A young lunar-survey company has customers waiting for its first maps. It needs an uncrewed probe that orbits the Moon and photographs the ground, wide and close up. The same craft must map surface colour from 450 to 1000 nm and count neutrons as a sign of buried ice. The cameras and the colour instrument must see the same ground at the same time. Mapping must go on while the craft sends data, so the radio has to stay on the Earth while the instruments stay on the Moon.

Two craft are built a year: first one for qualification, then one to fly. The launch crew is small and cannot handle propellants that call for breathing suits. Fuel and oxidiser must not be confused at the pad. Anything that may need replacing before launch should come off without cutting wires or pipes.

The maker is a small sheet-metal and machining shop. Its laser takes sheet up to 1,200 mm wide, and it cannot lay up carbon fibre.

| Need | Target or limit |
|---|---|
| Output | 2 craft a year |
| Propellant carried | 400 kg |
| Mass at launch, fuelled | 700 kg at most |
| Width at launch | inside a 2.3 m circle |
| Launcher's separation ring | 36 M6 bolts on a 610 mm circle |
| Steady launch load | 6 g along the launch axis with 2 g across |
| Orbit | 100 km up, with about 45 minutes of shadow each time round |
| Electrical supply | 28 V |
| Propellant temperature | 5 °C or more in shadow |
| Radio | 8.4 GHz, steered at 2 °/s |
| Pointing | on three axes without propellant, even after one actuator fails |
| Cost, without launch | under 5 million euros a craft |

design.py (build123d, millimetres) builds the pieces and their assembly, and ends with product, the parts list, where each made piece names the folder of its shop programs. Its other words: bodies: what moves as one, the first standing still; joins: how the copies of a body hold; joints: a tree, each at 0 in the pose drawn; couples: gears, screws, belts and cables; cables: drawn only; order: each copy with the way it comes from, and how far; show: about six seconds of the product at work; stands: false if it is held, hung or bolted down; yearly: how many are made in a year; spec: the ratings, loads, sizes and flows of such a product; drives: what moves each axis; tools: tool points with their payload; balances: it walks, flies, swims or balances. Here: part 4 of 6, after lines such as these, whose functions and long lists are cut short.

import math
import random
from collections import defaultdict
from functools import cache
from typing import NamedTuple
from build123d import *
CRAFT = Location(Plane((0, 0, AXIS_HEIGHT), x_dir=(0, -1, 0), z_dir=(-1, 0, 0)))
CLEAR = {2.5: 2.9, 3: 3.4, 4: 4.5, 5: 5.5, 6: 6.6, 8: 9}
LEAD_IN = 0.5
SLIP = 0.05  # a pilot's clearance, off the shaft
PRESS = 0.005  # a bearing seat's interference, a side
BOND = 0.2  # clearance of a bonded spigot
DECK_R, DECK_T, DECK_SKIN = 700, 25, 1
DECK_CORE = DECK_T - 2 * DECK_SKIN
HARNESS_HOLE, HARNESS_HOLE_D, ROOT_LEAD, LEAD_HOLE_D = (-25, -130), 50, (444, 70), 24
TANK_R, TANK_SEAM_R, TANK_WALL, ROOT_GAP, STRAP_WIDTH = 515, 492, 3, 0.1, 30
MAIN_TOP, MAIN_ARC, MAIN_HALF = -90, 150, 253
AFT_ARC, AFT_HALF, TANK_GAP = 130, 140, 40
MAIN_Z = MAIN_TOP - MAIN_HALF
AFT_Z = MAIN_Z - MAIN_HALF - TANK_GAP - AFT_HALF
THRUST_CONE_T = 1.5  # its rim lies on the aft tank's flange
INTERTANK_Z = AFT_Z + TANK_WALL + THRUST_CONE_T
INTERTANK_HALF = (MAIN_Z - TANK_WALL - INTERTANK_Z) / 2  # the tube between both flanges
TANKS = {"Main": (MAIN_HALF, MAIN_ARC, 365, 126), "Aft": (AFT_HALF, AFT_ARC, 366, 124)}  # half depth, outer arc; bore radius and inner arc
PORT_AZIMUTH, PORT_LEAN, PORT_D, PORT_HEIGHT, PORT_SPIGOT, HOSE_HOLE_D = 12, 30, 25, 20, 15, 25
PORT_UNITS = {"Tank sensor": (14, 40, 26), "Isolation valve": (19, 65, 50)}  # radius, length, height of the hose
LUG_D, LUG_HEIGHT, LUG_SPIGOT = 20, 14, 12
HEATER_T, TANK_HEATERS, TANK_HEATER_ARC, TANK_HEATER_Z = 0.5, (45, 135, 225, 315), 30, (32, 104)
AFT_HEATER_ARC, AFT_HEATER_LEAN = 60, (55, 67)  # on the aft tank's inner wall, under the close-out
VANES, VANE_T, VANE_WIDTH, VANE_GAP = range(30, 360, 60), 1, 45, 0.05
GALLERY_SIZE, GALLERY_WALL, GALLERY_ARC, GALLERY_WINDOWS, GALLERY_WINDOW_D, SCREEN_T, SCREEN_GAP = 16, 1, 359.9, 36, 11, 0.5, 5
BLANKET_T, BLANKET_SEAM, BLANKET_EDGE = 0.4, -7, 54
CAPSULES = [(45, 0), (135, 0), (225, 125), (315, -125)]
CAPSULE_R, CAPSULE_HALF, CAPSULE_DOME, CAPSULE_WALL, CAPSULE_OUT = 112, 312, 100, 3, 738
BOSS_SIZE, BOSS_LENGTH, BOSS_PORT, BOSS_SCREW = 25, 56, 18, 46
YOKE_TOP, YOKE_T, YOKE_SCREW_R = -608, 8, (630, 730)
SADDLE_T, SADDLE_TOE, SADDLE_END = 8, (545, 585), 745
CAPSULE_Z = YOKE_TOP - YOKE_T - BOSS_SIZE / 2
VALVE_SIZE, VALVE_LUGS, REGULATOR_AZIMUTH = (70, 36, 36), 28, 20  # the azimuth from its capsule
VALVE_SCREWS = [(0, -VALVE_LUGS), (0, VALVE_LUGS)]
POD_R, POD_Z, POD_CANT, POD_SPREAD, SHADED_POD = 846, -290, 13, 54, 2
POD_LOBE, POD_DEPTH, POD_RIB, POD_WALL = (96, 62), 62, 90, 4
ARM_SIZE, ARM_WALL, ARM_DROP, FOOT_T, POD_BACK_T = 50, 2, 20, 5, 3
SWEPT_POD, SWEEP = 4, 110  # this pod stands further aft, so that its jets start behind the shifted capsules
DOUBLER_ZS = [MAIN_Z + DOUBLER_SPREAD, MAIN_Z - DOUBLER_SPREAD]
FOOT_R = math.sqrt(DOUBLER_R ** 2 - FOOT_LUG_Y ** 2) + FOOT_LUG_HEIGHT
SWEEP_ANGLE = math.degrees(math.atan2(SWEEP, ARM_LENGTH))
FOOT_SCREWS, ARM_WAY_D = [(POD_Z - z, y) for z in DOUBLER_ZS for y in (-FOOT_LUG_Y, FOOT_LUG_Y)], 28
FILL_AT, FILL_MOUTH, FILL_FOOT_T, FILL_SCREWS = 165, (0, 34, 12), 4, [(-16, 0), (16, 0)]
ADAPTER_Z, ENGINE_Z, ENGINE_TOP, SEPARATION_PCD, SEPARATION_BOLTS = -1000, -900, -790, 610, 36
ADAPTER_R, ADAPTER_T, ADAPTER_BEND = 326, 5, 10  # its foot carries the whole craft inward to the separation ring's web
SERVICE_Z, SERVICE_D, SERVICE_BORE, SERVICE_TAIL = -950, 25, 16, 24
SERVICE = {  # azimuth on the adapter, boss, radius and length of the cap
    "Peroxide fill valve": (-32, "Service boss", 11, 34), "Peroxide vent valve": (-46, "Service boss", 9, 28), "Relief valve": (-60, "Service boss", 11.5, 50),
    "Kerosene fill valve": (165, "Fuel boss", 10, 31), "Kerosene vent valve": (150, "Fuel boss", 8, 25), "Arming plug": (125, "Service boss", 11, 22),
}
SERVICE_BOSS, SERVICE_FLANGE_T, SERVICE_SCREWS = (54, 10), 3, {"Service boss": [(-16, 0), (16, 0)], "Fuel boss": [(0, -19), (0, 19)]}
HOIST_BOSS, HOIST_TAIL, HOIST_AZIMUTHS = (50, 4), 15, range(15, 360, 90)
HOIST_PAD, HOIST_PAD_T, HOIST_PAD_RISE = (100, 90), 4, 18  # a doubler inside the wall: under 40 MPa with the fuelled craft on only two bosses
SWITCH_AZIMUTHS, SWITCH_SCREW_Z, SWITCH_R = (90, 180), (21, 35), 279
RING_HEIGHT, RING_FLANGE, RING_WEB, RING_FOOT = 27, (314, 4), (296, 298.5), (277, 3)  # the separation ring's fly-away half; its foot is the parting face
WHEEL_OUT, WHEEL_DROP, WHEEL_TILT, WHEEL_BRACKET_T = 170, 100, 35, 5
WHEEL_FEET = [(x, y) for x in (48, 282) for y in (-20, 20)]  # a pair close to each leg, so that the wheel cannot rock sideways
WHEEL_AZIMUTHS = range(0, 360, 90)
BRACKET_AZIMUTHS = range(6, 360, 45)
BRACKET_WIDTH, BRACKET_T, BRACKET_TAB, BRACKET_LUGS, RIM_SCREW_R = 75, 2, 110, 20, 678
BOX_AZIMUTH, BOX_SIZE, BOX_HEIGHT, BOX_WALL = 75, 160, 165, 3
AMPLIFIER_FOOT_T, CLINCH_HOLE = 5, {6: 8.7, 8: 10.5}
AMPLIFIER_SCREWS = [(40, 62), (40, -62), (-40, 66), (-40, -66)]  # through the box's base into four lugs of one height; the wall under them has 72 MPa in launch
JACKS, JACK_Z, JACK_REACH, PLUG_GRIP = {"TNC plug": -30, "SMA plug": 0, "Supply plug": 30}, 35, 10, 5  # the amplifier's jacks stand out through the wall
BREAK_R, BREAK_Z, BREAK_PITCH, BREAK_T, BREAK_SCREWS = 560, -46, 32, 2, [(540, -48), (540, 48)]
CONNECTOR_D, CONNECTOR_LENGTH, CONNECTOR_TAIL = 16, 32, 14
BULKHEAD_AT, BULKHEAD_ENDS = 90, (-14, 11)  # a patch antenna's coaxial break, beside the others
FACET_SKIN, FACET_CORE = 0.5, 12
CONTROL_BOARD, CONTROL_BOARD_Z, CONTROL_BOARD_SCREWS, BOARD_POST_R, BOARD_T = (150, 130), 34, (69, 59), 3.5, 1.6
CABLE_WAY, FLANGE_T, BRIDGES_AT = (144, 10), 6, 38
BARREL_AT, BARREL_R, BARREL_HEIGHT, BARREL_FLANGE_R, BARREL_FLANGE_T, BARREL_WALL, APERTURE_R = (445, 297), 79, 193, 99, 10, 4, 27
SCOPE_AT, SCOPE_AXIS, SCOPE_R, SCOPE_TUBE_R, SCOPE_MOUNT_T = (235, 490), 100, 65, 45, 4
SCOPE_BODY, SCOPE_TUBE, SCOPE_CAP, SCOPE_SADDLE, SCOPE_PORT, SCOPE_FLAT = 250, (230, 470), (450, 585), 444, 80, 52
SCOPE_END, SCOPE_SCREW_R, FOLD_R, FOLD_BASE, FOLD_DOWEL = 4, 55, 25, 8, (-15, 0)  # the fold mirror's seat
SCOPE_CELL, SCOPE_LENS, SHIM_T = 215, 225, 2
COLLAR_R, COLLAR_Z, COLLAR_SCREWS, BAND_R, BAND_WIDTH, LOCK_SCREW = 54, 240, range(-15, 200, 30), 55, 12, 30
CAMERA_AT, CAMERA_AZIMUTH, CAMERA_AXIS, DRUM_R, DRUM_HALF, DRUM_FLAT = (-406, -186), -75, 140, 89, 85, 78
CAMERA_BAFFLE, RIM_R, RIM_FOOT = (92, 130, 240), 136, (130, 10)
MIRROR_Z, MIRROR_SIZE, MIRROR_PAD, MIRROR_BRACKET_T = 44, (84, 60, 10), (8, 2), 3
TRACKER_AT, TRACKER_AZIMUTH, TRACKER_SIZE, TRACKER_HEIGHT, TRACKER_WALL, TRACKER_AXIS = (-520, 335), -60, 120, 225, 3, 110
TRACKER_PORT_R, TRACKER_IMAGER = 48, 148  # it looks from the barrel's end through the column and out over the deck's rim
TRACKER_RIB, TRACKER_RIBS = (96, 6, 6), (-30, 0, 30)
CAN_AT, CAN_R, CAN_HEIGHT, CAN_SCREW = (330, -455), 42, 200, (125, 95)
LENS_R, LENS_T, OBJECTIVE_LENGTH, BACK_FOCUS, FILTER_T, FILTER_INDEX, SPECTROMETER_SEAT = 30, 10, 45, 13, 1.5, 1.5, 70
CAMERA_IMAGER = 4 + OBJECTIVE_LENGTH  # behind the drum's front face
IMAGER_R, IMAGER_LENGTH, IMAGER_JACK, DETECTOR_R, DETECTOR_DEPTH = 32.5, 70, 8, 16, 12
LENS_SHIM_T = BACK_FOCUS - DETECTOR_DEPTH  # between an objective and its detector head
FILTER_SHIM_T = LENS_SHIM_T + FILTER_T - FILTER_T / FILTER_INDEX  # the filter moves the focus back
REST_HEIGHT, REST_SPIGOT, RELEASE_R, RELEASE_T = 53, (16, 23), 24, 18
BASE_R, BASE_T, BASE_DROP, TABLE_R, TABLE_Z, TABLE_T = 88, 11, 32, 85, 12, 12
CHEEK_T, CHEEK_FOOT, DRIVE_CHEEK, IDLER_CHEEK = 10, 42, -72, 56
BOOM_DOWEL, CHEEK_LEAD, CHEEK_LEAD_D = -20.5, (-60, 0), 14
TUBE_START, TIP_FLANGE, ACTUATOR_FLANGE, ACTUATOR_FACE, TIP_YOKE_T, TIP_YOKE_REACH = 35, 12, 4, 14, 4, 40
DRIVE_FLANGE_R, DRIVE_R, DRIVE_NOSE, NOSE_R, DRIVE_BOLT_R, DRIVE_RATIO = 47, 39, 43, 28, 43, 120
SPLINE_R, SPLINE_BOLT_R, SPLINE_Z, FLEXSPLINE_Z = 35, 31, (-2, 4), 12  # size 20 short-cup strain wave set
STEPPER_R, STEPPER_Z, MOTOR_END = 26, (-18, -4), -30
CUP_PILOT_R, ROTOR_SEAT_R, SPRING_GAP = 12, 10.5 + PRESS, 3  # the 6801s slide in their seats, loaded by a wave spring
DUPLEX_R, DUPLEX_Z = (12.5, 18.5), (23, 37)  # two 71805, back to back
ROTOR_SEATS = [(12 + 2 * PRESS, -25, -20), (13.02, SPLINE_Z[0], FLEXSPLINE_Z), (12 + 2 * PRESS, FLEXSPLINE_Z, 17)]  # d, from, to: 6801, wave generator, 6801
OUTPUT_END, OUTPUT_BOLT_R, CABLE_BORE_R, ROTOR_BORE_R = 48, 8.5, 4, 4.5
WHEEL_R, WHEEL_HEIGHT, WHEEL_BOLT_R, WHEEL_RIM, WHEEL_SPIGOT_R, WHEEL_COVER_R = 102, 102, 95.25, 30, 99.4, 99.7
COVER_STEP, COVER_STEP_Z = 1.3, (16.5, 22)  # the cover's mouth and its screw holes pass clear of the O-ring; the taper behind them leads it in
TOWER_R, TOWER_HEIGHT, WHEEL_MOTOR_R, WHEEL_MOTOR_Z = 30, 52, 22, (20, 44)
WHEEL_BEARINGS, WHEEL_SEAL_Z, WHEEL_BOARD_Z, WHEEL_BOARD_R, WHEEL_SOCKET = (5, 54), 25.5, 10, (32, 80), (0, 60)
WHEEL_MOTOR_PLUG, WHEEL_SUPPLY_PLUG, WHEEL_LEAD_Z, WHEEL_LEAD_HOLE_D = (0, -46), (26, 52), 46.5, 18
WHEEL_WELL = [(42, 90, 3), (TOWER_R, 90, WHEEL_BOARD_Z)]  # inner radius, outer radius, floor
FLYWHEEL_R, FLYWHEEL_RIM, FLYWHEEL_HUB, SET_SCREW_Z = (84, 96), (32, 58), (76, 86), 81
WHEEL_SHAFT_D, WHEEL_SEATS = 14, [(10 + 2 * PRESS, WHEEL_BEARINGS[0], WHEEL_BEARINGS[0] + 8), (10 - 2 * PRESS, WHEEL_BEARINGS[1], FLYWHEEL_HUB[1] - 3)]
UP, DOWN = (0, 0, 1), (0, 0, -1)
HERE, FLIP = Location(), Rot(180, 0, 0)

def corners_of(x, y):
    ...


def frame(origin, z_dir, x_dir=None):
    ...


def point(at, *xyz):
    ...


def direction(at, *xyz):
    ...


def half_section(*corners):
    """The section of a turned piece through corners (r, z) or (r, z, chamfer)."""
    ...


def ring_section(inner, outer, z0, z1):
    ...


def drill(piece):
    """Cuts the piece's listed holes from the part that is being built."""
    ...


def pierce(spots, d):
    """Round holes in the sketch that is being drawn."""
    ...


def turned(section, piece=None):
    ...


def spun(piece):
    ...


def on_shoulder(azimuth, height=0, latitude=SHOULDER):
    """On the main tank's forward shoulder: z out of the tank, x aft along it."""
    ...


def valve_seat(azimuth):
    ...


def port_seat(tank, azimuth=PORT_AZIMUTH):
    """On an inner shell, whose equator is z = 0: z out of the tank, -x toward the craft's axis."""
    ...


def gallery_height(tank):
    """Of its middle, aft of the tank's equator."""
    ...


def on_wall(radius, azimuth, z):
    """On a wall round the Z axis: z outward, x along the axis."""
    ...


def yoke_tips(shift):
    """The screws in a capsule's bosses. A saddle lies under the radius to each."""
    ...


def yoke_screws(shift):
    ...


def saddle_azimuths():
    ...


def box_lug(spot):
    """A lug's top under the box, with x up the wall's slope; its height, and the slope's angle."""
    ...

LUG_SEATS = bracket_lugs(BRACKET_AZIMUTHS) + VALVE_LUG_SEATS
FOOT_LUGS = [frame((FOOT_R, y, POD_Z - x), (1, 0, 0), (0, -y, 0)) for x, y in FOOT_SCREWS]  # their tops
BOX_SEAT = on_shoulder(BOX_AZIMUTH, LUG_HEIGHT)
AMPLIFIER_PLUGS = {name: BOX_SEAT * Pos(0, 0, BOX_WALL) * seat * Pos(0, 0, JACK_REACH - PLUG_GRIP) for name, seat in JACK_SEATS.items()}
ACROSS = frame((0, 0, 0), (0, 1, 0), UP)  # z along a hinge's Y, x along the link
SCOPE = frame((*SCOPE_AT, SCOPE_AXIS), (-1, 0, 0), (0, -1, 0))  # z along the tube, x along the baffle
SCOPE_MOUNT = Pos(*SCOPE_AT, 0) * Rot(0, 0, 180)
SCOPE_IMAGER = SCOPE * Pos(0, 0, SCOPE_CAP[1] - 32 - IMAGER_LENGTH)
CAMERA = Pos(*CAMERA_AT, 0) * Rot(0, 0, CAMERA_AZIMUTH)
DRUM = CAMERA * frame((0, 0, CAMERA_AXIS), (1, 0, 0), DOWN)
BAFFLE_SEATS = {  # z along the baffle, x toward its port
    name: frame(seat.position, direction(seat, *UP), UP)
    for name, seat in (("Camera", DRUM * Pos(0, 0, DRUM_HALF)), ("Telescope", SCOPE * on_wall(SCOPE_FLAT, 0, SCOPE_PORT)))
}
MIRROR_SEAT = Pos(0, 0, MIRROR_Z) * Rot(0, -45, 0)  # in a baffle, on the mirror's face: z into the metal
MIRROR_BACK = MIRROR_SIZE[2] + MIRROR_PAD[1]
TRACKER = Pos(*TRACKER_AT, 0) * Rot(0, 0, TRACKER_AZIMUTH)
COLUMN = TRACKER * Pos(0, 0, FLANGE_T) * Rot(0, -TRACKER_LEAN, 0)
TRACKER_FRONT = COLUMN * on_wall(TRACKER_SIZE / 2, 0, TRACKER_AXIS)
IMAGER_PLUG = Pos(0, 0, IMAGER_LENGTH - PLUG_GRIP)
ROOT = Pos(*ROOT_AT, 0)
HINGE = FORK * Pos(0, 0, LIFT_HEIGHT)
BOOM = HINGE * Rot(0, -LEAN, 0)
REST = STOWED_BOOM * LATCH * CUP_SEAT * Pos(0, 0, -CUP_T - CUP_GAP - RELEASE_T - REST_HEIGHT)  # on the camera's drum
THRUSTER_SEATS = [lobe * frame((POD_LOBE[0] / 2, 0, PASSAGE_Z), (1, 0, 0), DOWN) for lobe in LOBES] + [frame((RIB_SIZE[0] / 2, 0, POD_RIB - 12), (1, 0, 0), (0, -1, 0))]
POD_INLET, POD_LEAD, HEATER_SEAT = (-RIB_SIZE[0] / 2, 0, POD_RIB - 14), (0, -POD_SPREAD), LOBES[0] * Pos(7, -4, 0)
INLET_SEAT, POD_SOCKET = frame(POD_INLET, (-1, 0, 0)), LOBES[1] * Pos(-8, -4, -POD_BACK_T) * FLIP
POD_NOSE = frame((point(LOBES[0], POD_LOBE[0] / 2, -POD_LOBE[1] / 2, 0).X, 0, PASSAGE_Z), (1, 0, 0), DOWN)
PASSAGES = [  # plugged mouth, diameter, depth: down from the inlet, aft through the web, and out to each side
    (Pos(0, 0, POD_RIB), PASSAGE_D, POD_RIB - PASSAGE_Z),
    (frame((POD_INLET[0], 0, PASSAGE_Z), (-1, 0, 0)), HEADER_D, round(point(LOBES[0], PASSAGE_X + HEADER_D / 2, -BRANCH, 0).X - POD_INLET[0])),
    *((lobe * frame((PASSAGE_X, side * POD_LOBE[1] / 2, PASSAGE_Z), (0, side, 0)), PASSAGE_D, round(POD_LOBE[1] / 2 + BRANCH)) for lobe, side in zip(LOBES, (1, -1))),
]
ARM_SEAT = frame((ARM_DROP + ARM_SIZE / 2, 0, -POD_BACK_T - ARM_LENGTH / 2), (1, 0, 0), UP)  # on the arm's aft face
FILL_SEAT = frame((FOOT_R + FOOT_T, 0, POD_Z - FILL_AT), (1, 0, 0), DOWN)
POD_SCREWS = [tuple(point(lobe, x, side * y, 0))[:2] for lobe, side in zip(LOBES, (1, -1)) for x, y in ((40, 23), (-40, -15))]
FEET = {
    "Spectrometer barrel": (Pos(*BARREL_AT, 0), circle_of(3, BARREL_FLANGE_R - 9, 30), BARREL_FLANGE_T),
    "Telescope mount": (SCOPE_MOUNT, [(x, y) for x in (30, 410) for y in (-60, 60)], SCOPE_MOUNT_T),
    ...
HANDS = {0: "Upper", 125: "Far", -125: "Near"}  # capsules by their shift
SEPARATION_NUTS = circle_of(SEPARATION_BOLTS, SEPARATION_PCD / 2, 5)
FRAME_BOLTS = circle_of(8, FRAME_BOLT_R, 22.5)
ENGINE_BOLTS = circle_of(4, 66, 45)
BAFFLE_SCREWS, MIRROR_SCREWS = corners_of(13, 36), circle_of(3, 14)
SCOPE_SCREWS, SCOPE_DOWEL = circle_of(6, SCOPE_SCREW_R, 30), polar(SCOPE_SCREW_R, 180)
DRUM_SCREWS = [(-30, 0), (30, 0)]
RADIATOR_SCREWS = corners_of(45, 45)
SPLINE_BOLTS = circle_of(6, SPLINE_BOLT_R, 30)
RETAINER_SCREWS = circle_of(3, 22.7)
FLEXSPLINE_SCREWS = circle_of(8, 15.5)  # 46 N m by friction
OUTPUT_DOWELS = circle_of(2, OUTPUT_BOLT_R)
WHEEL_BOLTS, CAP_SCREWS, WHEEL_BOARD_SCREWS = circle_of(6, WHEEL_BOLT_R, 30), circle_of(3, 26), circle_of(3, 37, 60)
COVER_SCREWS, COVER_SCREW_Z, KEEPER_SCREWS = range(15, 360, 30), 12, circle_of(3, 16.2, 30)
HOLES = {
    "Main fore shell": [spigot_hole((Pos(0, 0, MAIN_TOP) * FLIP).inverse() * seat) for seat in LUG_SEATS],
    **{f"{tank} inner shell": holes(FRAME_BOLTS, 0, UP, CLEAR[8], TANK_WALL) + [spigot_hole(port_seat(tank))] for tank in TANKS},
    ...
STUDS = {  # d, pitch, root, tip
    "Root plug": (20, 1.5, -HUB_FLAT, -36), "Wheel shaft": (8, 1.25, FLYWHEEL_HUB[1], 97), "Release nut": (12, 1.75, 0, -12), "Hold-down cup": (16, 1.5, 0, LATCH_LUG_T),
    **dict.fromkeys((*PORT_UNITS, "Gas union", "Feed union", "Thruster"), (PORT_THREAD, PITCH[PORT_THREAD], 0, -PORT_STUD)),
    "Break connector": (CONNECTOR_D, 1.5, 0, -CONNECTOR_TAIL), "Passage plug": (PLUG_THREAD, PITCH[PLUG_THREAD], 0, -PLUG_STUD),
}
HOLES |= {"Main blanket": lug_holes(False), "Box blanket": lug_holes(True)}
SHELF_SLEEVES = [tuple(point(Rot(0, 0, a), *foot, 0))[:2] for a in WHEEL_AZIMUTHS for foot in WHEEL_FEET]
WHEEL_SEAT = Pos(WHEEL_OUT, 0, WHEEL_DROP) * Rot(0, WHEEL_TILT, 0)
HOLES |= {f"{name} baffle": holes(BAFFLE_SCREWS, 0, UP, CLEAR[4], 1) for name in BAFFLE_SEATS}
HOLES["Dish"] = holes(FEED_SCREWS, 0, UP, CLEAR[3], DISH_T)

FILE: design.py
# ---------------------------------------------------------------- reaction wheel


def make_wheel_base():
    seat, land, step = WHEEL_BEARINGS[0], WHEEL_SPIGOT_R + COVER_STEP, COVER_STEP_Z[0]
    with BuildPart() as base:
        revolve(half_section(  # the lower 6000 slips into its seat
            (0, 0), (WHEEL_R, 0, LEAD_IN), (WHEEL_R, 6.5), (land, 6.5), (land, step, LEAD_IN), (WHEEL_SPIGOT_R, step), (WHEEL_SPIGOT_R, WHEEL_RIM, 1), (TOWER_R, WHEEL_RIM),
            (TOWER_R, TOWER_HEIGHT, LEAD_IN), (WHEEL_MOTOR_R, TOWER_HEIGHT, LEAD_IN), (WHEEL_MOTOR_R, WHEEL_MOTOR_Z[0]), (20, WHEEL_MOTOR_Z[0]), (20, seat + 8),
            (13 + PRESS, seat + 8, LEAD_IN), (13 + PRESS, seat), (10.5, seat), (10.5, 3), (0, 3)), Axis.Z)
        for inner, outer, floor in WHEEL_WELL:
            revolve(ring_section(inner, outer, floor, WHEEL_RIM), Axis.Z, mode=Mode.SUBTRACT)
        revolve(ring_section(97.3, WHEEL_R, WHEEL_SEAL_Z - 1.9, WHEEL_SEAL_Z + 1.9), Axis.Z, mode=Mode.SUBTRACT)  # O-ring 194 x 3: squeezed 20%, fills 78%
        drill("Wheel base")
    return base.part


def make_bearing_keeper():
    """Holds the lower bearing's outer ring in its seat."""
    with BuildPart() as keeper:
        with BuildSketch():
            Circle(19.7)
            Circle(11.5, mode=Mode.SUBTRACT)
            pierce(KEEPER_SCREWS, CLEAR[2.5])
        extrude(amount=1)
    return keeper.part


def make_bearing_cap():
    z, top, spigot = TOWER_HEIGHT, WHEEL_BEARINGS[1] + 8 + SPRING_GAP, WHEEL_MOTOR_R - SLIP / 2
    return turned(half_section(  # the upper 6000 floats in it
        (13.01, z - 3, LEAD_IN), (spigot, z - 3, LEAD_IN), (spigot, z), (TOWER_R, z), (TOWER_R, z + 4, LEAD_IN), (17, z + 4), (17, top + 2.5, 1),
        (10, top + 2.5), (10, top), (13.01, top)), "Bearing cap")


def make_wheel_shaft():
    d, _, root, tip = STUDS["Wheel shaft"]
    (seat, low, shoulder), (slip, high, relief) = WHEEL_SEATS
    return turned(half_section(
        (0, low), (seat / 2, low, LEAD_IN), (seat / 2, shoulder), (WHEEL_SHAFT_D / 2, shoulder), (WHEEL_SHAFT_D / 2, high), (slip / 2, high),
        (slip / 2, relief, 0.3), (3.1, relief), (3.1, root), (d / 2, root), (d / 2, tip, 0.8), (0, tip)))


def make_wheel_spacer():
    return turned(ring_section(5.05, 7.25, WHEEL_BEARINGS[1] + 8, FLYWHEEL_HUB[0]))


def make_flywheel():
    """0.0124 kg m2: 4.9 N m s at 3740 rpm. It slips on its shaft, and is held by a lock nut and a set screw."""
    (inner, outer), (low, high), (seat, top) = FLYWHEEL_R, FLYWHEEL_RIM, FLYWHEEL_HUB
    return turned(half_section(
        (inner, low, LEAD_IN), (outer, low, LEAD_IN), (outer, high, LEAD_IN), (inner, high), (14, seat + 3), (14, top, LEAD_IN), (5.005, top),
        (5.005, seat), (16, seat), (inner, high - 1.8)), "Flywheel")


def make_wheel_cover():
    return spun("Wheel cover")


def make_wheel_stator():
    r = WHEEL_MOTOR_R - SLIP / 2
    return turned(half_section((11.3, WHEEL_MOTOR_Z[0]), (r, WHEEL_MOTOR_Z[0], LEAD_IN), (r, WHEEL_MOTOR_Z[1]), (11.3, WHEEL_MOTOR_Z[1])))


def make_wheel_rotor():
    return turned(ring_section((WHEEL_SHAFT_D + SLIP) / 2, 11, *WHEEL_MOTOR_Z))


def make_wheel_board():
    with BuildPart() as board:
        with BuildSketch():
            Circle(WHEEL_BOARD_R[1])
            Circle(WHEEL_BOARD_R[0], mode=Mode.SUBTRACT)
            pierce(WHEEL_BOARD_SCREWS, 3.2)
            pierce([WHEEL_SOCKET], WHEEL_LEAD_HOLE_D)
        extrude(amount=BOARD_T)
    return board.part


def make_wheel_socket():
    return turned(half_section((0, -8), (8, -8), (8, -18), (10, -18), (10, -2), (14, -2), (14, 0), (10 - BOND / 2, 0), (10 - BOND / 2, 4, LEAD_IN), (0, 4)))


def make_wheel_seal():
    with BuildPart() as seal:
        Torus(98.5, 1.5)
    return seal.part


def wave_spring(inner, outer):
    """Three turns, crest to crest, pressed to under half their free height."""
    turns, thickness, height = 3, 0.25, SPRING_GAP + 0.3
    rise = (height - thickness) / turns
    with BuildPart() as spring:
        with BuildSketch(Plane.XZ):
            for turn in range(turns):
                wave = [(outer * (k - 2) / 2.2 + flat, rise * (turn + (k + turn) % 2)) for k in range(5) for flat in (-0.1 * outer, 0.1 * outer)]
                Polygon(*wave, *[(x, z + thickness) for x, z in wave[::-1]], align=None)
        extrude(amount=2 * outer, both=True)
        revolve(ring_section(inner, outer, -1, 2 * height), Axis.Z, mode=Mode.INTERSECT)
    return spring.part


def make_preload_spring():
    return wave_spring(10, 12.5)


def make_rotor_spring():
    return wave_spring(8, 10)


# ---------------------------------------------------------------- standard parts


def ball_row(kind, land, play=0):
    """The balls as a ridge that runs in the outer race."""
    *_, bore, _, width = BEARINGS[kind]
    crest, low, high = bore / 2 + 0.4 + play, width / 3 - play, 2 * width / 3 + play
    return (land, low), (crest, low), (crest, high), (land, high)


def make_inner_ring(kind):
    _, bore, outside, _, _, width = BEARINGS[kind]
    return turned(half_section((bore / 2, 0, 0.3), (outside / 2, 0), *ball_row(kind, outside / 2), (outside / 2, width), (bore / 2, width, 0.3)))


def make_outer_ring(kind):
    _, _, _, bore, outside, width = BEARINGS[kind]
    return turned(half_section((bore / 2, 0), (outside / 2, 0, 0.3), (outside / 2, width, 0.3), (bore / 2, width), *ball_row(kind, bore / 2, SLIP)[::-1]))


BEARINGS = {  # designation; bore, inner ring's outside, outer ring's bore, outside, width
    "Rotor bearing": ("BEARING 6801", 12, 14.9, 15.4, 21, 5),
    "Idler bearing": ("BEARING 6805", 25, 28.8, 29.3, 37, 7),
    "Wheel bearing": ("BEARING 6000", 10, 15.1, 15.7, 26, 8),
    "Output bearing": ("angular contact ball bearing pair 71805 DB, stainless, 25 x 37 x 14", 25, 29, 29.2, 37, 14),
}
HEADS = {2.5: (4.5, 2), 3: (5.5, 2.5), 4: (7, 3), 5: (8.5, 4), 6: (10, 5), 8: (13, 6)}  # ISO 4762: head, key


def make_screw(d, length):
    head, key = HEADS[d]
    with BuildPart() as screw:
        revolve(half_section((0, -length), (d / 2, -length, 0.12 * d), (d / 2, 0), (head / 2, 0), (head / 2, d), (0, d)), Axis.Z)
        with BuildSketch(Plane.XY.offset(d)):
            RegularPolygon(key / 2, 6, major_radius=False)
        extrude(amount=-0.55 * d, mode=Mode.SUBTRACT)
    return screw.part


def thin_nut(d, flats, height):
    with BuildPart() as nut:
        with BuildSketch():
            RegularPolygon(flats / 2, 6, major_radius=False)
            Circle(d / 2, mode=Mode.SUBTRACT)
        extrude(amount=height)
    return nut.part


def make_boom_nut():
    return thin_nut(20, 30, 10)


def make_jam_nut():
    return thin_nut(CONNECTOR_D, 24, 8)


def make_wheel_nut():
    with BuildPart() as nut:
        add(thin_nut(8, 13, 6.8))
        revolve(half_section((4, 6.8), (6.1, 6.8), (5.2, 9.2), (4, 9.2)), Axis.Z)
    return nut.part


def make_set_screw():
    with BuildPart() as screw:
        revolve(half_section((0, -8), (1.5, -8, 0.36), (1.5, 0), (0, 0)), Axis.Z)
        with BuildSketch():
            RegularPolygon(0.75, 6, major_radius=False)
        extrude(amount=-3, mode=Mode.SUBTRACT)
    return screw.part


def make_frame_nut():
    shank = CLINCH_HOLE[8] / 2
    return turned(half_section((4, -1.4), (shank, -1.4), (shank, 0), (6.35, 0), (6.35, 5.5), (4, 5.5)))


def make_clinch_nut():
    return turned(half_section((3, -0.9), (4.35, -0.9), (4.35, 0), (5.5, 0), (5.5, 4), (3, 4)))


def cable_bush(hole, length):
    r = (hole - SLIP) / 2
    return turned(half_section((r - 0.8, -length), (r, -length), (r, 0), (r + 1.2, 0), (r + 1.2, 0.8), (r - 0.8, 0.8, LEAD_IN)))


def make_facet_bush():
    return cable_bush(2 * CABLE_BORE_R, FACET_CORE)


def make_deck_bush():
    return cable_bush(LEAD_HOLE_D, DECK_T)


def make_harness_bush():
    return cable_bush(HARNESS_HOLE_D, DECK_T)


def make_cheek_bush():
    return cable_bush(CHEEK_LEAD_D, CHEEK_T)


def make_wall_bush():
    return cable_bush(2 * CABLE_BORE_R, 5)


def dowel(d, length):
    return turned(half_section((0, 0), (d / 2, 0, 0.1 * d), (d / 2, length, 0.1 * d), (0, length)))


def make_stop_pin():
    """Hardened: 650 MPa on the lift axis when its drive stalls against it."""
    return dowel(6, 28)


def make_dowel():
    return dowel(4, 10)


# ---------------------------------------------------------------- where each copy goes, and in what order

PLACES, BODIES, JOINS = defaultdict(list), defaultdict(list, bus=[]), []
JOINTS, DRIVES, COUPLES, CABLES = [], [], [], []


def world(at, *xyz):
    return [round(v, 4) for v in point(CRAFT * at, *xyz)]


def world_way(at, *xyz):
    return [round(v, 7) for v in direction(CRAFT * at, *xyz).normalized()]


def copy_of(piece, at, body="bus"):
    PLACES[piece].append(CRAFT * at)
    BODIES[body].append(name := f"{piece}-{len(PLACES[piece])}")
    return name


def join(how, first, *others):
    JOINS.extend([first, other, how] for other in others)
    return first


class Bench:
    """Steps of assembly. Each way in is given in the frame of what is put."""

    def __init__(self, name="", body="bus"):
        self.name, self.body, self.steps = name, body, []

    def step(self, names, at, way=UP, travel=40, path=None):
        moves = {"path": [list(direction(CRAFT * at, *move)) for move in path]} if path else {"from": world_way(at, *way), "travel": travel}
        self.steps.append({"put": names, **(moves if any("put" in step for step in self.steps) else {})})
        return names

    def put(self, piece, at, way=UP, travel=40, body=None, path=None):
        return self.step([copy_of(piece, at, body or self.body)], at, way, travel, path)[0]

    def several(self, piece, at, spots, way=UP, travel=40, body=None):
        return self.step([copy_of(piece, at * Pos(x, y, 0), body or self.body) for x, y in spots], at, way, travel)

    def screws(self, d, length, at, spots, z, up=True, body=None, travel=0):
        """Screws whose heads bear at height z of a frame, from above or from below. Each is set with thread lock."""
        seats = [at * Pos(x, y, z) * Rot(0 if up else 180, 0, 0) for x, y in spots]
        return self.step([copy_of(f"Screw M{d}x{length}", seat, body or self.body) for seat in seats], seats[0], UP, travel or length + 2)

    def bearing(self, kind, at, inner, outer, way=UP):
        return self.step([copy_of(f"{kind} inner", at, inner), copy_of(f"{kind} outer", at, outer)], at, way, 60)

    def wrap(self, piece, at):
        self.steps.append({"put": [name := copy_of(piece, at, self.body)], "in_place": "wound"})
        return name

    def fit(self, group, at, way=UP, travel=100, path=None):
        self.steps.append({"group": group.name, "steps": group.steps})
        self.step(["@" + group.name], at, way, travel, path)

def ring_tank(size, z, shells):
    """Built outward from the inner shells, with a gas port forward and an outlet aft. The forward outer shell closes it."""
    tank, half, (fore, aft) = Bench(f"{size.lower()} tank"), TANKS[size][0], (Pos(0, 0, z), Pos(0, 0, z) * FLIP)
    low = tank.put(f"{size} inner shell", aft)
    outlet = join("weld", tank.put("Tank port", aft * port_seat(size)), low)
    meridian = aft * Rot(0, 0, PORT_AZIMUTH)
    pickup = join("weld", tank.put("Pickup tube", aft * port_seat(size), DOWN), outlet)
    strap = tank.put(f"{size} strap", fore * Pos(0, 0, -STRAP_WIDTH / 2))
    high = tank.put(f"{size} inner shell", fore)
    join("weld", strap, low, high)
    join("weld", tank.put("Tank port", fore * port_seat(size)), high)
    seats = [meridian * Rot(0, 0, a) * frame((0, VANE_T / 2, 0), (0, -1, 0), (1, 0, 0)) for a in VANES]
    vanes = [join("weld", tank.put(f"{size} vane", seat, (1, 0, 0), 160), low, high) for seat in seats]
    gallery, ring = Bench(f"{size.lower()} gallery"), meridian * Pos(0, 0, gallery_height(size))
    join("weld", gallery.put("Gallery", ring * Rot(0, 0, 180)), gallery.wrap("Gallery screen", ring * Rot(0, 0, SCREEN_GAP / 2)), pickup)
    tank.fit(gallery, ring)
    rear = join("weld", tank.put(shells[1], aft * Pos(0, 0, half) * FLIP, DOWN, half + 20), low, *vanes)
    front = join("weld", tank.put(shells[0], fore * Pos(0, 0, half) * FLIP, DOWN, half + 20), high, rear)
    return tank, (front, rear)


def port_units(tank, size, z):
    for unit, side in zip(PORT_UNITS, (HERE, FLIP)):
        tank.put(unit, Pos(0, 0, z) * side * port_seat(size) * Pos(0, 0, PORT_HEIGHT))


def connector(bench, seat, wall):
    bench.put("Break connector", seat, travel=20)
    bench.put("Jam nut", seat * Pos(0, 0, -wall) * FLIP, travel=CONNECTOR_TAIL)


def coaxial_break(bench, seat):
    bench.put("SMA bulkhead", seat, travel=20)
    bench.put("SMA nut", seat * Pos(0, 0, -BREAK_T) * FLIP, travel=20)
    for end, side in zip(BULKHEAD_ENDS, (FLIP, HERE)):
        bench.put("SMA plug", seat * Pos(0, 0, end) * side * Pos(0, 0, -PLUG_GRIP), travel=10)


def intertank_tube():
    """Two cups welded rim to rim carry the main tank's thrust, shear and moment."""
    tube, shells = Bench("intertank tube"), []
    for name, end in (("aft cup", Pos(0, 0, INTERTANK_Z)), ("fore cup", Pos(0, 0, INTERTANK_Z + 2 * INTERTANK_HALF) * FLIP)):
        cup = Bench(name)
        shells.append(join("press", cup.put("Intertank shell", end), *cup.several("Frame nut", end * Pos(0, 0, 3), FRAME_BOLTS, travel=INTERTANK_HALF + 10)))
        tube.fit(cup, end, DOWN)
    join("weld", *shells)
    seats = [Rot(0, 0, a) * frame((0, SADDLE_T / 2, AFT_Z + AFT_HALF), (0, -1, 0), (1, 0, 0)) for a in saddle_azimuths()]
    return tube, [join("weld", tube.put("Yoke saddle", seat, (1, 0, 0)), shells[0]) for seat in seats]


def capsule(number, azimuth, shift):
    bench, turn = Bench(f"capsule {number}"), Rot(0, 0, azimuth)
    ends = [turn * frame((CAPSULE_OUT, shift + s * CAPSULE_HALF, CAPSULE_Z), (0, s, 0), UP) for s in (1, -1)]
    halves = [bench.put("Capsule half", end * FLIP, DOWN) for end in ends]
    join("weld", *halves)
    for end, half in zip(ends, halves):
        join("weld", bench.put("Capsule boss", end), half)
    for end in ends:
        bench.put("Gas union", end * frame((BOSS_SIZE / 2, 0, BOSS_PORT), (1, 0, 0), (0, 1, 0)))
    for angle in (40, 220):
        join("glue", bench.wrap("Capsule blanket", ends[0] * Pos(0, 0, -CAPSULE_HALF) * Rot(0, 0, angle)), halves[0])
    plate = turn * (Pos(0, 0, YOKE_TOP) * FLIP if shift < 0 else Pos(0, 0, YOKE_TOP - YOKE_T))
    bench.put("Offset yoke" if shift else "Capsule yoke", plate, DOWN if shift < 0 else UP, 150)
    bench.screws(6, 20, turn, [(tip.X, tip.Y) for tip in yoke_tips(shift)], YOKE_TOP)
    return bench


def foot_frame(number):
    """On an outrigger's lugs: z outward, x aft."""
    return Rot(0, 0, 90 * (number - 1)) * frame((FOOT_R, 0, POD_Z), (1, 0, 0), DOWN)


def pod_frame(number):
    return foot_frame(number) * Pos(SWEEP * (number == SWEPT_POD), 0, POD_R - FOOT_R)


def thruster_cluster(number, at):
    """It is plugged, fitted and leak-tested on the bench. The thrusters' leads hang free until they go into their plug."""
    bench = Bench(f"thruster cluster {number}")
    pod = bench.put("Thruster pod", at)
    for mouth, *_ in PASSAGES:
        bench.put("Passage plug", at * mouth, travel=12)
    for seat in THRUSTER_SEATS:
        bench.put("Thruster", at * seat)
    return bench, pod, bench.put("Feed union", at * INLET_SEAT)


def outrigger(number):
    """The three pods on the cells' side carry a sun sensor that looks outward; two outriggers carry one that looks aft."""
    bench, at, swept = Bench(f"outrigger {number}"), pod_frame(number), number == SWEPT_POD
    foot, root = bench.put("Outrigger foot", foot_frame(number)), foot_frame(number) * Pos(ARM_DROP, 0, FOOT_T)
    arm = join("weld", bench.put("Swept arm" if swept else "Outrigger arm", root * Rot(0, SWEEP_ANGLE * swept, 0)), foot)
    back = join("weld", bench.put("Pod back", at * Pos(0, 0, -POD_BACK_T)), arm)
    join("glue", bench.put("Pod heater", at * HEATER_SEAT), back)
    connector(bench, at * POD_SOCKET, POD_BACK_T)
    cluster, pod, union = thruster_cluster(number, at)
    bench.fit(cluster, at)
    bench.screws(4, 10, at, POD_SCREWS, -POD_BACK_T, up=False)
    join("glue", bench.put("Patch antenna" if number % 2 else "Pod sun sensor", at * (POD_NOSE if swept else ARM_SEAT)), pod if swept else arm)
    if number != SHADED_POD:
        join("glue", bench.put("Pod sun sensor", at * Pos(*POD_LEAD, POD_DEPTH)), pod)
    return bench, union


def reaction_wheel(number, bracket):
    at, rotor = bracket * WHEEL_SEAT, f"wheel {number}"
    wheel, spindle = Bench(f"reaction wheel {number}"), Bench(f"wheel spindle {number}", rotor)
    base = wheel.put("Wheel base", at)
    join("glue", wheel.put("Wheel socket", at * Pos(*WHEEL_SOCKET, 0), DOWN), base)
    shaft = spindle.put("Wheel shaft", at)
    magnets = join("glue", spindle.put("Wheel rotor", at, DOWN, 50), shaft)
    lower, _ = spindle.bearing("Wheel bearing", at * Pos(0, 0, WHEEL_BEARINGS[0]), rotor, "bus", DOWN)
    join("press", shaft, lower)  # the only press fit: no force passes through any balls
    wheel.fit(spindle, at)
    wheel.put("Bearing keeper", at * Pos(0, 0, WHEEL_BEARINGS[0] + 8), travel=90)
    wheel.screws(2.5, 6, at, KEEPER_SCREWS, WHEEL_BEARINGS[0] + 9, travel=50)
    stator = join("glue", wheel.put("Wheel stator", at, travel=80), base)
    wheel.put("Wheel board", at * Pos(0, 0, WHEEL_BOARD_Z), travel=90)
    wheel.screws(3, 6, at, WHEEL_BOARD_SCREWS, WHEEL_BOARD_Z + BOARD_T)
    wheel.bearing("Wheel bearing", at * Pos(0, 0, WHEEL_BEARINGS[1]), rotor, "bus")  # the nut clamps its inner ring
    wheel.put("Preload spring", at * Pos(0, 0, WHEEL_BEARINGS[1] + 8))
    wheel.put("Bearing cap", at, travel=50)
    wheel.screws(3, 10, at, CAP_SCREWS, TOWER_HEIGHT + 4)
    wheel.put("Wheel spacer", at, body=rotor)
    wheel.put("Flywheel", at, travel=70, body=rotor)
    wheel.put("Wheel nut", at * Pos(0, 0, FLYWHEEL_HUB[1]), body=rotor)
    wheel.put("Set screw", at * frame((WHEEL_SEATS[1][0] / 2 + 8, 0, SET_SCREW_Z), (1, 0, 0)), travel=12, body=rotor)
    wheel.put("Wheel seal", at * Pos(0, 0, WHEEL_SEAL_Z), travel=80)
    wheel.put("Wheel cover", at * Pos(0, 0, WHEEL_HEIGHT) * FLIP, DOWN, 100)
    for angle in COVER_SCREWS:
        wheel.screws(3, 6, at * Rot(0, 0, angle) * frame((0, 0, COVER_SCREW_Z), (1, 0, 0)), [(0, 0)], WHEEL_COVER_R + COVER_STEP + 1)
    stand = Bench(f"wheel stand {number}")
    join("press", stand.put("Wheel bracket", bracket), *stand.several("Clinch nut", bracket * Pos(0, 0, WHEEL_BRACKET_T), WHEEL_FEET, travel=10))
    wheel.fit(stand, at, DOWN, 40)
    wheel.screws(4, 12, at, WHEEL_BOLTS, -WHEEL_BRACKET_T, up=False)
    JOINTS.append({"name": rotor, "type": "hinge", "on": "bus", "moves": rotor, "at": world(at, 0, 0, 30), "axis": world_way(at, *UP)})
    DRIVES.append({"joint": rotor, "by": [stator, magnets], "rated": 0.14, "peak": 0.14, "speed": 4297 * 6, "brake": False})  # 0.0696 N m/A at 2 A; top speed at the charged battery's 33 V
    return wheel


WHEEL_BRACKETS = [Rot(0, 0, a) * Pos(0, 0, MAIN_Z + TANK_WALL) * FLIP for a in WHEEL_AZIMUTHS]


def launch_adapter():
    adapter = Bench("adapter")
    ring = adapter.put("Launch adapter", Pos(0, 0, ADAPTER_Z))
    for azimuth in HOIST_AZIMUTHS:
        pad = join("weld", adapter.put("Hoist doubler", Rot(0, 0, azimuth) * Pos(0, 0, SERVICE_Z + HOIST_PAD_RISE), (-1, 0, 0)), ring)
        join("weld", adapter.put("Hoist boss", on_wall(ADAPTER_R, azimuth, SERVICE_Z)), ring, pad)
    join("weld", ring, *[adapter.put(boss, on_wall(ADAPTER_R, azimuth, SERVICE_Z)) for azimuth, boss, *_ in SERVICE.values()])
    join("press", ring, *adapter.several("Clinch nut", Pos(0, 0, ADAPTER_Z + ADAPTER_T), SEPARATION_NUTS, travel=10))
    for azimuth in SWITCH_AZIMUTHS:
        adapter.put("Separation switch", Rot(0, 0, azimuth) * Pos(0, 0, ADAPTER_Z), (-1, 0, 0), 50)
        adapter.screws(4, 12, on_wall(ADAPTER_R, azimuth, ADAPTER_Z), [(z, 0) for z in SWITCH_SCREW_Z], 0)
    for piece, (azimuth, boss, *_) in SERVICE.items():
        seat = on_wall(ADAPTER_R + SERVICE_BOSS[1], azimuth, SERVICE_Z)
        adapter.put(piece, seat)
        adapter.screws(4, 12, seat, SERVICE_SCREWS[boss], SERVICE_FLANGE_T)
    return adapter


def aft_stage():
    aft, (front, rear) = ring_tank("Aft", AFT_Z, ["Aft outer shell"] * 2)
    port_units(aft, "Aft", AFT_Z)
    for azimuth in TANK_HEATERS:
        join("glue", aft.put("Aft heater", Rot(0, 0, azimuth + AFT_HEATER_ARC / 2) * Pos(0, 0, AFT_Z) * FLIP, travel=100), "Aft inner shell-1")
    for q in range(4):
        join("glue", aft.wrap("Aft blanket", Rot(0, 0, 45 + 90 * q) * Pos(0, 0, AFT_Z)), front)
    join("glue", aft.put("Saddle blanket", Pos(0, 0, AFT_Z + AFT_HALF)), front)
    aft.put("Thrust cone", Pos(0, 0, ENGINE_Z), travel=300)
    aft.put("Main engine", Pos(0, 0, ENGINE_Z), DOWN, 150)
    aft.screws(6, 12, HERE, ENGINE_BOLTS, ENGINE_Z + THRUST_CONE_T)
    aft.fit(launch_adapter(), HERE, DOWN, 550)
    tube, saddles = intertank_tube()
    aft.fit(tube, HERE, UP, 200)
    join("glue", front, *saddles)
    aft.screws(8, 25, HERE, FRAME_BOLTS, AFT_Z - TANK_WALL - ADAPTER_T, up=False)
    for k, (azimuth, shift) in enumerate(CAPSULES):
        aft.fit(capsule(k + 1, azimuth, shift), HERE, UP, 200)
        aft.screws(4, 16, Rot(0, 0, azimuth), yoke_screws(shift), YOKE_TOP)
    join("glue", aft.wrap("Closeout blanket", Pos(0, 0, AFT_Z - AFT_HALF) * FLIP), rear)
    join("glue", aft.wrap("Engine blanket", Pos(0, 0, ADAPTER_Z)), "Launch adapter-1", "Main engine-1")
    aft.put("Separation ring", Pos(0, 0, ADAPTER_Z), DOWN, 300)
    aft.screws(6, 16, HERE, SEPARATION_NUTS, ADAPTER_Z - RING_FLANGE[1], up=False)
    return aft


def wheel_set():
    shelf, at = Bench("wheel set"), Pos(0, 0, MAIN_Z + TANK_WALL + DECK_SKIN)
    under, core = shelf.put("Wheel shelf", at * Pos(0, 0, -DECK_SKIN)), shelf.put("Shelf core", at)
    join("glue", core, under, *shelf.several("Frame sleeve", at, FRAME_BOLTS), *shelf.several("Deck sleeve", at, SHELF_SLEEVES), shelf.put("Wheel shelf", at * Pos(0, 0, DECK_CORE)))
    for k, bracket in enumerate(WHEEL_BRACKETS):
        shelf.fit(reaction_wheel(k + 1, bracket), bracket, UP, 250)
        shelf.screws(6, 35, bracket, WHEEL_FEET, -DECK_T, up=False)
    return shelf


def valve(craft, piece, azimuth, line):
    join("crimp", craft.put(piece, valve_seat(azimuth), (-1, 0, 0)), line)
    craft.screws(6, 16, valve_seat(azimuth), VALVE_SCREWS, FLANGE_T)


def propulsion_module(craft):
    main, (fore, rear) = ring_tank("Main", MAIN_Z, ["Main fore shell", "Main rear shell"])
    for seat in LUG_SEATS:
        join("weld", main.put("Tank lug", seat), fore)
    join("weld", fore, *[main.put("Box lug", box_lug(spot)[0]) for spot in AMPLIFIER_SCREWS])
    for turn in (Rot(0, 0, 90 * q) for q in range(4)):
        for z, shell, seats in zip(DOUBLER_ZS, (fore, rear), (FOOT_LUGS[:2], FOOT_LUGS[2:])):
            pad = join("weld", main.put("Foot doubler", turn * Pos(0, 0, z), (1, 0, 0)), shell)
            join("weld", pad, *[main.put("Foot lug", turn * seat) for seat in seats])
    port_units(main, "Main", MAIN_Z)
    for azimuth in TANK_HEATERS:
        join("glue", main.put("Tank heater", Rot(0, 0, azimuth) * Pos(0, 0, MAIN_Z), (-1, 0, 0)), "Main inner shell-2")
    for q in range(4):
        join("glue", main.wrap("Main blanket" if q else "Box blanket", Rot(0, 0, BLANKET_SEAM + 90 * q) * Pos(0, 0, MAIN_Z)), fore)
    join("glue", main.put("Fore crown blanket", Pos(0, 0, MAIN_TOP), travel=100), fore)
    crown = join("glue", main.put("Rear crown blanket", Pos(0, 0, MAIN_Z - MAIN_HALF) * FLIP, travel=100), rear)
    craft.fit(main, HERE)
    craft.fit(aft_stage(), HERE, DOWN, 450)
    craft.fit(wheel_set(), HERE, UP, 500)
    craft.screws(8, 45, HERE, FRAME_BOLTS, MAIN_Z + TANK_WALL + DECK_T)
    for turn in (HERE, Rot(0, 180, 0)):
        join("sew", craft.wrap("Waist blanket", Pos(0, 0, AFT_Z + AFT_HALF + TANK_GAP / 2) * turn), crown, "Saddle blanket-1")

    for k, (azimuth, shift) in enumerate(CAPSULES):
        line = join("crimp", craft.put(f"{HANDS[shift]} pressurant line", Rot(0, 0, azimuth), UP, 600), f"Gas union-{2 * k + 1}")
        valve(craft, "Regulator", azimuth + REGULATOR_AZIMUTH, line)
        fill = join("crimp", craft.put(f"{HANDS[shift]} fill line", Rot(0, 0, azimuth), UP, 600), f"Gas union-{2 * k + 2}")
        at, turn, swept = foot_frame(k + 1), Rot(0, 0, 90 * k), k + 1 == SWEPT_POD
        group, union = outrigger(k + 1)
        craft.fit(group, at)
        craft.screws(6, 16, at, FOOT_SCREWS, FOOT_T)
        join("crimp", craft.put("Fill valve", turn * FILL_SEAT, (0, -1, 0), 60), fill)
        craft.screws(4, 10, turn * FILL_SEAT, FILL_SCREWS, FILL_FOOT_T)
        line = join("crimp", craft.put("Long feed line" if swept else "Thruster feed line", turn, UP, 250), union)
        valve(craft, "Latch valve", 90 * k, line)
        join("glue", craft.wrap("Long jacket" if swept else "Line jacket", turn), line)
        join("glue", craft.wrap("Hose jacket", turn), f"Latch valve-{k + 1}")

    box, at = Bench("amplifier box"), BOX_SEAT
    base = box.put("Box base", at)
    wall = join("weld", box.put("Box wall", at * Pos(0, 0, BOX_WALL)), base)
    for angle in (-90, 0, 90):
        join("glue", box.wrap("Panel blanket", at * Rot(0, 0, angle) * Pos(BOX_SIZE / 2, 0, BOX_WALL + BOX_HEIGHT / 2)), wall)
    box.put("Radio amplifier", at * Pos(0, 0, BOX_WALL), path=[(JACK_REACH + BOX_WALL + 1, 0, 0), (0, 0, 200)])
    craft.fit(box, at)
    craft.screws(6, 20, at, AMPLIFIER_SCREWS, BOX_WALL + AMPLIFIER_FOOT_T, travel=190)
    for piece, seat in AMPLIFIER_PLUGS.items():
        craft.put(piece, seat, travel=10)
    craft.put("Radiator", at * Pos(0, 0, BOX_WALL + BOX_HEIGHT))
    craft.screws(4, 10, at, RADIATOR_SCREWS, 2 * BOX_WALL + BOX_HEIGHT)

    for k, azimuth in enumerate(BRACKET_AZIMUTHS):
        bracket, turn = Bench(f"deck bracket {k + 1}"), Rot(0, 0, azimuth)
        join("press", bracket.put("Deck bracket", turn), bracket.put("Clinch nut", turn * Pos(RIM_SCREW_R, 0, -DECK_T - BRACKET_T) * FLIP, travel=10))
        craft.fit(bracket, on_shoulder(azimuth))
        craft.screws(6, 12, on_shoulder(azimuth, LUG_HEIGHT), [(0, -BRACKET_LUGS), (0, BRACKET_LUGS)], BRACKET_T)


def screw_down(bench, piece, travel=0):
    at, spots, thickness = FEET[piece]
    bench.screws(5, 20 if thickness > FLANGE_T else 16, at, spots, thickness, travel=travel)


def turning_mirror(bench, name):
    mirror, at = Bench(f"{name.lower()} mirror"), BAFFLE_SEATS[name]
    mirror.put("Mirror bracket", at)
    mirror.put("Turning mirror", at * MIRROR_SEAT, (0, 1, 0), 80)
    mirror.screws(3, 8, at * MIRROR_SEAT, MIRROR_SCREWS, MIRROR_BACK + MIRROR_BRACKET_T)
    bench.fit(mirror, at, UP, 260)
    bench.screws(4, 12, at, BAFFLE_SCREWS, 1 + MIRROR_BRACKET_T)


def lens_and_imager(bench, housing, seat, travel):
    join("glue", housing, bench.put("Objective", seat * FLIP, DOWN, travel))
    bench.put("Lens shim", seat, travel=travel - OBJECTIVE_LENGTH)
    join("glue", housing, bench.put("Imager", seat * Pos(0, 0, LENS_SHIM_T), travel=travel - OBJECTIVE_LENGTH))
    bench.put("Supply plug", seat * Pos(0, 0, LENS_SHIM_T) * IMAGER_PLUG, travel=travel - IMAGER_LENGTH)


def telescope(deck):
    stand, body, fold, cell, head = (Bench(f"telescope {name}") for name in ("stand", "optics", "fold", "cell", "head"))
    flank = SCOPE_MOUNT * frame((0, -SCOPE_R - 0.5, SCOPE_MOUNT_T), (0, -1, 0), (1, 0, 0))
    join("weld", stand.put("Telescope mount", SCOPE_MOUNT), stand.put("Telescope gusset", flank))
    deck.fit(stand, HERE)
    screw_down(deck, "Telescope mount")
    join("press", body.put("Telescope body", SCOPE), body.put("Dowel", SCOPE * Pos(*SCOPE_DOWEL, SCOPE_END - 3.5), DOWN))
    join("press", fold.put("Mirror seat", SCOPE), fold.put("Dowel", SCOPE * Pos(*FOLD_DOWEL, FOLD_BASE - 6.5)))
    fold.put("Fold mirror", SCOPE)
    fold.screws(4, 16, SCOPE, [(0, 0)], 0, up=False)
    body.fit(fold, SCOPE, DOWN, 120)
    deck.fit(body, SCOPE_MOUNT, path=[(6, 0, 0), (0, 0, 170)])
    deck.screws(4, 16, SCOPE, SCOPE_SCREWS, -SCOPE_MOUNT_T, up=False)
    join("glue", cell.put("Lens cell", SCOPE), cell.put("Telescope lens", SCOPE * Pos(0, 0, SCOPE_LENS) * FLIP))
    deck.fit(cell, SCOPE_MOUNT, path=[(45, 0, 0), (0, 0, 150)])
    deck.put("Telescope tube", SCOPE, travel=230)
    for angle in COLLAR_SCREWS:
        deck.screws(3, 12, SCOPE * on_wall(COLLAR_R, angle, COLLAR_Z), [(0, 0)], 0)
    imager = head.put("Imager", SCOPE_IMAGER)
    head.put("Supply plug", SCOPE_IMAGER * IMAGER_PLUG)
    join("glue", head.put("Telescope cap", SCOPE, travel=140), imager)
    deck.put("Focus shim", SCOPE * Pos(0, 0, SCOPE_TUBE[1]))
    deck.fit(head, SCOPE, UP, 40)
    for angle in (0, 180):  # their tips lock the cap on the tube
        deck.screws(4, LOCK_SCREW, SCOPE * on_wall(SCOPE_TUBE_R, angle, SCOPE_CAP[0] + BAND_WIDTH / 2), [(0, 0)], LOCK_SCREW)
    deck.put("Telescope baffle", BAFFLE_SEATS["Telescope"], travel=20)
    turning_mirror(deck, "Telescope")


def junction_box():
    """It goes on last, with every lead of the deck's top plugged into its board."""
    box, at = Bench("junction box"), FEET["Junction cover"][0]
    join("glue", box.put("Junction cover", at), box.put("Gap pad", at * Pos(BRIDGES_AT, 0, CONTROL_BOARD_Z), DOWN, 50))
    box.put("Control board", at * Pos(0, 0, CONTROL_BOARD_Z) * FLIP)
    box.screws(3, 8, at, corners_of(*CONTROL_BOARD_SCREWS), CONTROL_BOARD_Z - BOARD_T, up=False)
    return box


def instruments(deck):
    barrel = deck.put("Spectrometer barrel", FEET["Spectrometer barrel"][0])
    screw_down(deck, "Spectrometer barrel", 220)
    lead = HOLES["Spectrometer barrel"][-1]
    join("glue", deck.put("Wall bush", Pos(*BARREL_AT, 0) * frame(lead.at, (-1, 0, 0)), travel=10), barrel)
    optics, at = Bench("spectrometer optics"), Pos(*BARREL_AT, BARREL_HEIGHT) * FLIP
    front = optics.put("Spectrometer front", at)
    join("glue", front, optics.put("Objective", at * Pos(0, 0, SPECTROMETER_SEAT) * FLIP, DOWN, 80), barrel)
    optics.put("Spectrometer shim", at * Pos(0, 0, SPECTROMETER_SEAT))
    head, seat = Bench("spectrometer head"), at * Pos(0, 0, SPECTROMETER_SEAT + FILTER_SHIM_T)
    join("glue", head.put("Imager", seat), head.put("Wedge filter", seat, DOWN), front)
    head.put("Supply plug", seat * IMAGER_PLUG)
    optics.fit(head, at)
    deck.fit(optics, HERE, UP, BARREL_HEIGHT)

    telescope(deck)

    detector, at = Bench("neutron counter"), FEET["Detector can"][0]
    join("glue", detector.put("Detector can", at), detector.put("Neutron detector", at, DOWN, 160),
         detector.put("Wall bush", at * frame(HOLES["Detector can"][-1].at, (0, 1, 0)), travel=25))
    deck.fit(detector, HERE)
    screw_down(deck, "Detector can", 220)
    deck.screws(5, 12, at * on_wall(CAN_R - 4 - BOND / 2, *CAN_SCREW), [(0, 0)], 12)  # earths the detector's case
    for piece in ("Fine sun sensor", "Rim antenna"):
        deck.put(piece, FEET[piece][0])
        screw_down(deck, piece)


def star_tracker(craft):
    """It leans over one of the deck's rim screws, and goes on after them."""
    tracker = Bench("star tracker")
    base = tracker.put("Tracker base", TRACKER)
    column = join("weld", tracker.put("Tracker column", COLUMN), base)
    top = COLUMN * Pos(0, 0, TRACKER_HEIGHT)
    join("weld", tracker.put("Tracker lid", top), column, *tracker.several("Tracker rib", top * Pos(0, 0, TRACKER_WALL), [(0, y) for y in TRACKER_RIBS]))
    craft.fit(tracker, HERE)
    screw_down(craft, "Tracker base", 260)
    barrel = join("glue", craft.put("Tracker barrel", TRACKER_FRONT), column)
    lens_and_imager(craft, barrel, TRACKER_FRONT * Pos(0, 0, TRACKER_IMAGER), 90)


def mapping_camera():
    camera, front = Bench("camera"), DRUM * Pos(0, 0, DRUM_HALF)
    drum = camera.put("Camera drum", DRUM)
    lens_and_imager(camera, drum, front * FLIP * Pos(0, 0, CAMERA_IMAGER), 180)
    join("glue", drum, lid := camera.put("Drum lid", DRUM * Pos(0, 0, -DRUM_HALF), DOWN), camera.put("Boom rest", REST))
    camera.put("Release nut", REST * Pos(0, 0, REST_HEIGHT))  # bolted to the stowed boom's cup before the rest's bond cures
    join("glue", camera.put("Wall bush", DRUM * Pos(0, 0, -DRUM_HALF - 8) * FLIP), lid)
    camera.put("Camera pedestal", CAMERA, DOWN)
    camera.screws(5, 16, CAMERA, DRUM_SCREWS, CAMERA_AXIS - DRUM_FLAT - FLANGE_T, up=False)
    shade, foot = Bench("camera shade"), CAMERA * frame((DRUM_HALF + CAMERA_BAFFLE[2] - 11, 0, 0), (1, 0, 0), (0, 1, 0))
    cone = shade.put("Camera baffle", BAFFLE_SEATS["Camera"])
    join("glue", shade.put("Baffle rim", front, DOWN, 230), cone, shade.put("Baffle foot", foot, (0, -1, 0)))
    camera.fit(shade, front)
    turning_mirror(camera, "Camera")
    return camera

def drive_cartridge(joint, fixed, turning, on, moves, limits):
    """Stepper, strain wave set, output bearings and potentiometer in one housing."""
    motor = f"{joint} rotor"
    drive, output, rotor, cap = Bench(f"{joint} drive", on), Bench(f"{joint} output", moves), Bench(f"{joint} rotor set", motor), Bench(f"{joint} motor", on)
    housing = drive.put("Drive housing", fixed)
    pair = drive.bearing("Output bearing", fixed * Pos(0, 0, DUPLEX_Z[0]), moves, on, DOWN)
    drive.put("Bearing retainer", fixed * Pos(0, 0, DUPLEX_Z[0] - 2), DOWN)
    drive.screws(2.5, 6, fixed, RETAINER_SCREWS, DUPLEX_Z[0] - 2, up=False)
    shaft = output.put("Output shaft", turning)
    cup = output.put("Flexspline", turning, DOWN)
    output.screws(3, 8, turning, FLEXSPLINE_SCREWS, FLEXSPLINE_Z - 3, up=False)
    drive.fit(output, fixed, DOWN, 60)
    drive.put("Circular spline", fixed, DOWN)
    spindle = rotor.put("Rotor shaft", fixed)
    magnet, wave = rotor.put("Stepper rotor", fixed), rotor.put("Wave generator", fixed)
    front = rotor.bearing("Rotor bearing", fixed * Pos(0, 0, FLEXSPLINE_Z), motor, moves)
    rear = rotor.bearing("Rotor bearing", fixed * Pos(0, 0, ROTOR_SEATS[0][1]), motor, on, DOWN)
    drive.fit(rotor, fixed, DOWN, 40)
    end = cap.put("Motor housing", fixed)
    cap.put("Rotor spring", fixed * Pos(0, 0, ROTOR_SEATS[0][1] - SPRING_GAP))
    stator = join("glue", cap.put("Stepper stator", fixed), end)
    drive.fit(cap, fixed, DOWN, 40)
    drive.screws(3, 40, fixed, SPLINE_BOLTS, MOTOR_END, up=False)
    track, _ = drive.step([copy_of("Potentiometer track", fixed, on), copy_of("Potentiometer wiper", turning, moves)], fixed)
    join("glue", track, housing)
    join("glue", magnet, spindle)
    join("glue", drive.put("Cable sleeve", turning, travel=85, body=moves), shaft)
    join("press", shaft, pair[0], *drive.several("Dowel", turning * Pos(0, 0, OUTPUT_END - 6.5), OUTPUT_DOWELS, body=moves))
    join("press", spindle, wave, front[0], rear[0])
    join("press", housing, pair[1])
    hinge = {"type": "hinge", "on": on, "axis": world_way(fixed, *UP)}
    JOINTS.append({"name": joint, "moves": moves, "at": world(fixed, 0, 0, 30), "range": limits, **hinge})
    JOINTS.append({"name": motor, "moves": motor, "at": world(fixed, 0, 0, 0), **hinge})
    COUPLES.append({"follows": motor, "drive": joint, "ratio": -DRIVE_RATIO, "between": [wave, cup], "unit": True})
    # 0.35 N m (0.4 holding) x 120 x 70%, just above the reducer's rated 28. The range is the controller's; the stop pin lies just past it
    DRIVES.append({"joint": joint, "by": [stator, magnet], "rated": 28, "peak": 33, "speed": 2, "brake": False})
    return drive


def tip_actuator(bench, joint, case, output, on, moves, way, limits):
    unit = bench.step([copy_of("Actuator case", case, on), copy_of("Actuator output", output * Pos(0, 0, -ACTUATOR_FACE), moves)], case, way, 80)
    JOINTS.append({"name": joint, "type": "hinge", "on": on, "moves": moves, "at": world(case, 0, 0, 0), "axis": world_way(case, *UP), "range": limits})
    # without current its spring brake holds 12 N m; launch asks 5 of tilt, and 8.4 of roll at most
    DRIVES.append({"joint": joint, "by": unit, "rated": 5, "peak": 9, "speed": 2, "brake": True})


SWIVEL_DRIVE = ROOT * Pos(0, 0, -BASE_DROP)
LIFT_AXIS, HUB = HINGE * ACROSS, BOOM * ACROSS
LIFT_DRIVE = LIFT_AXIS * Pos(0, 0, DRIVE_CHEEK)
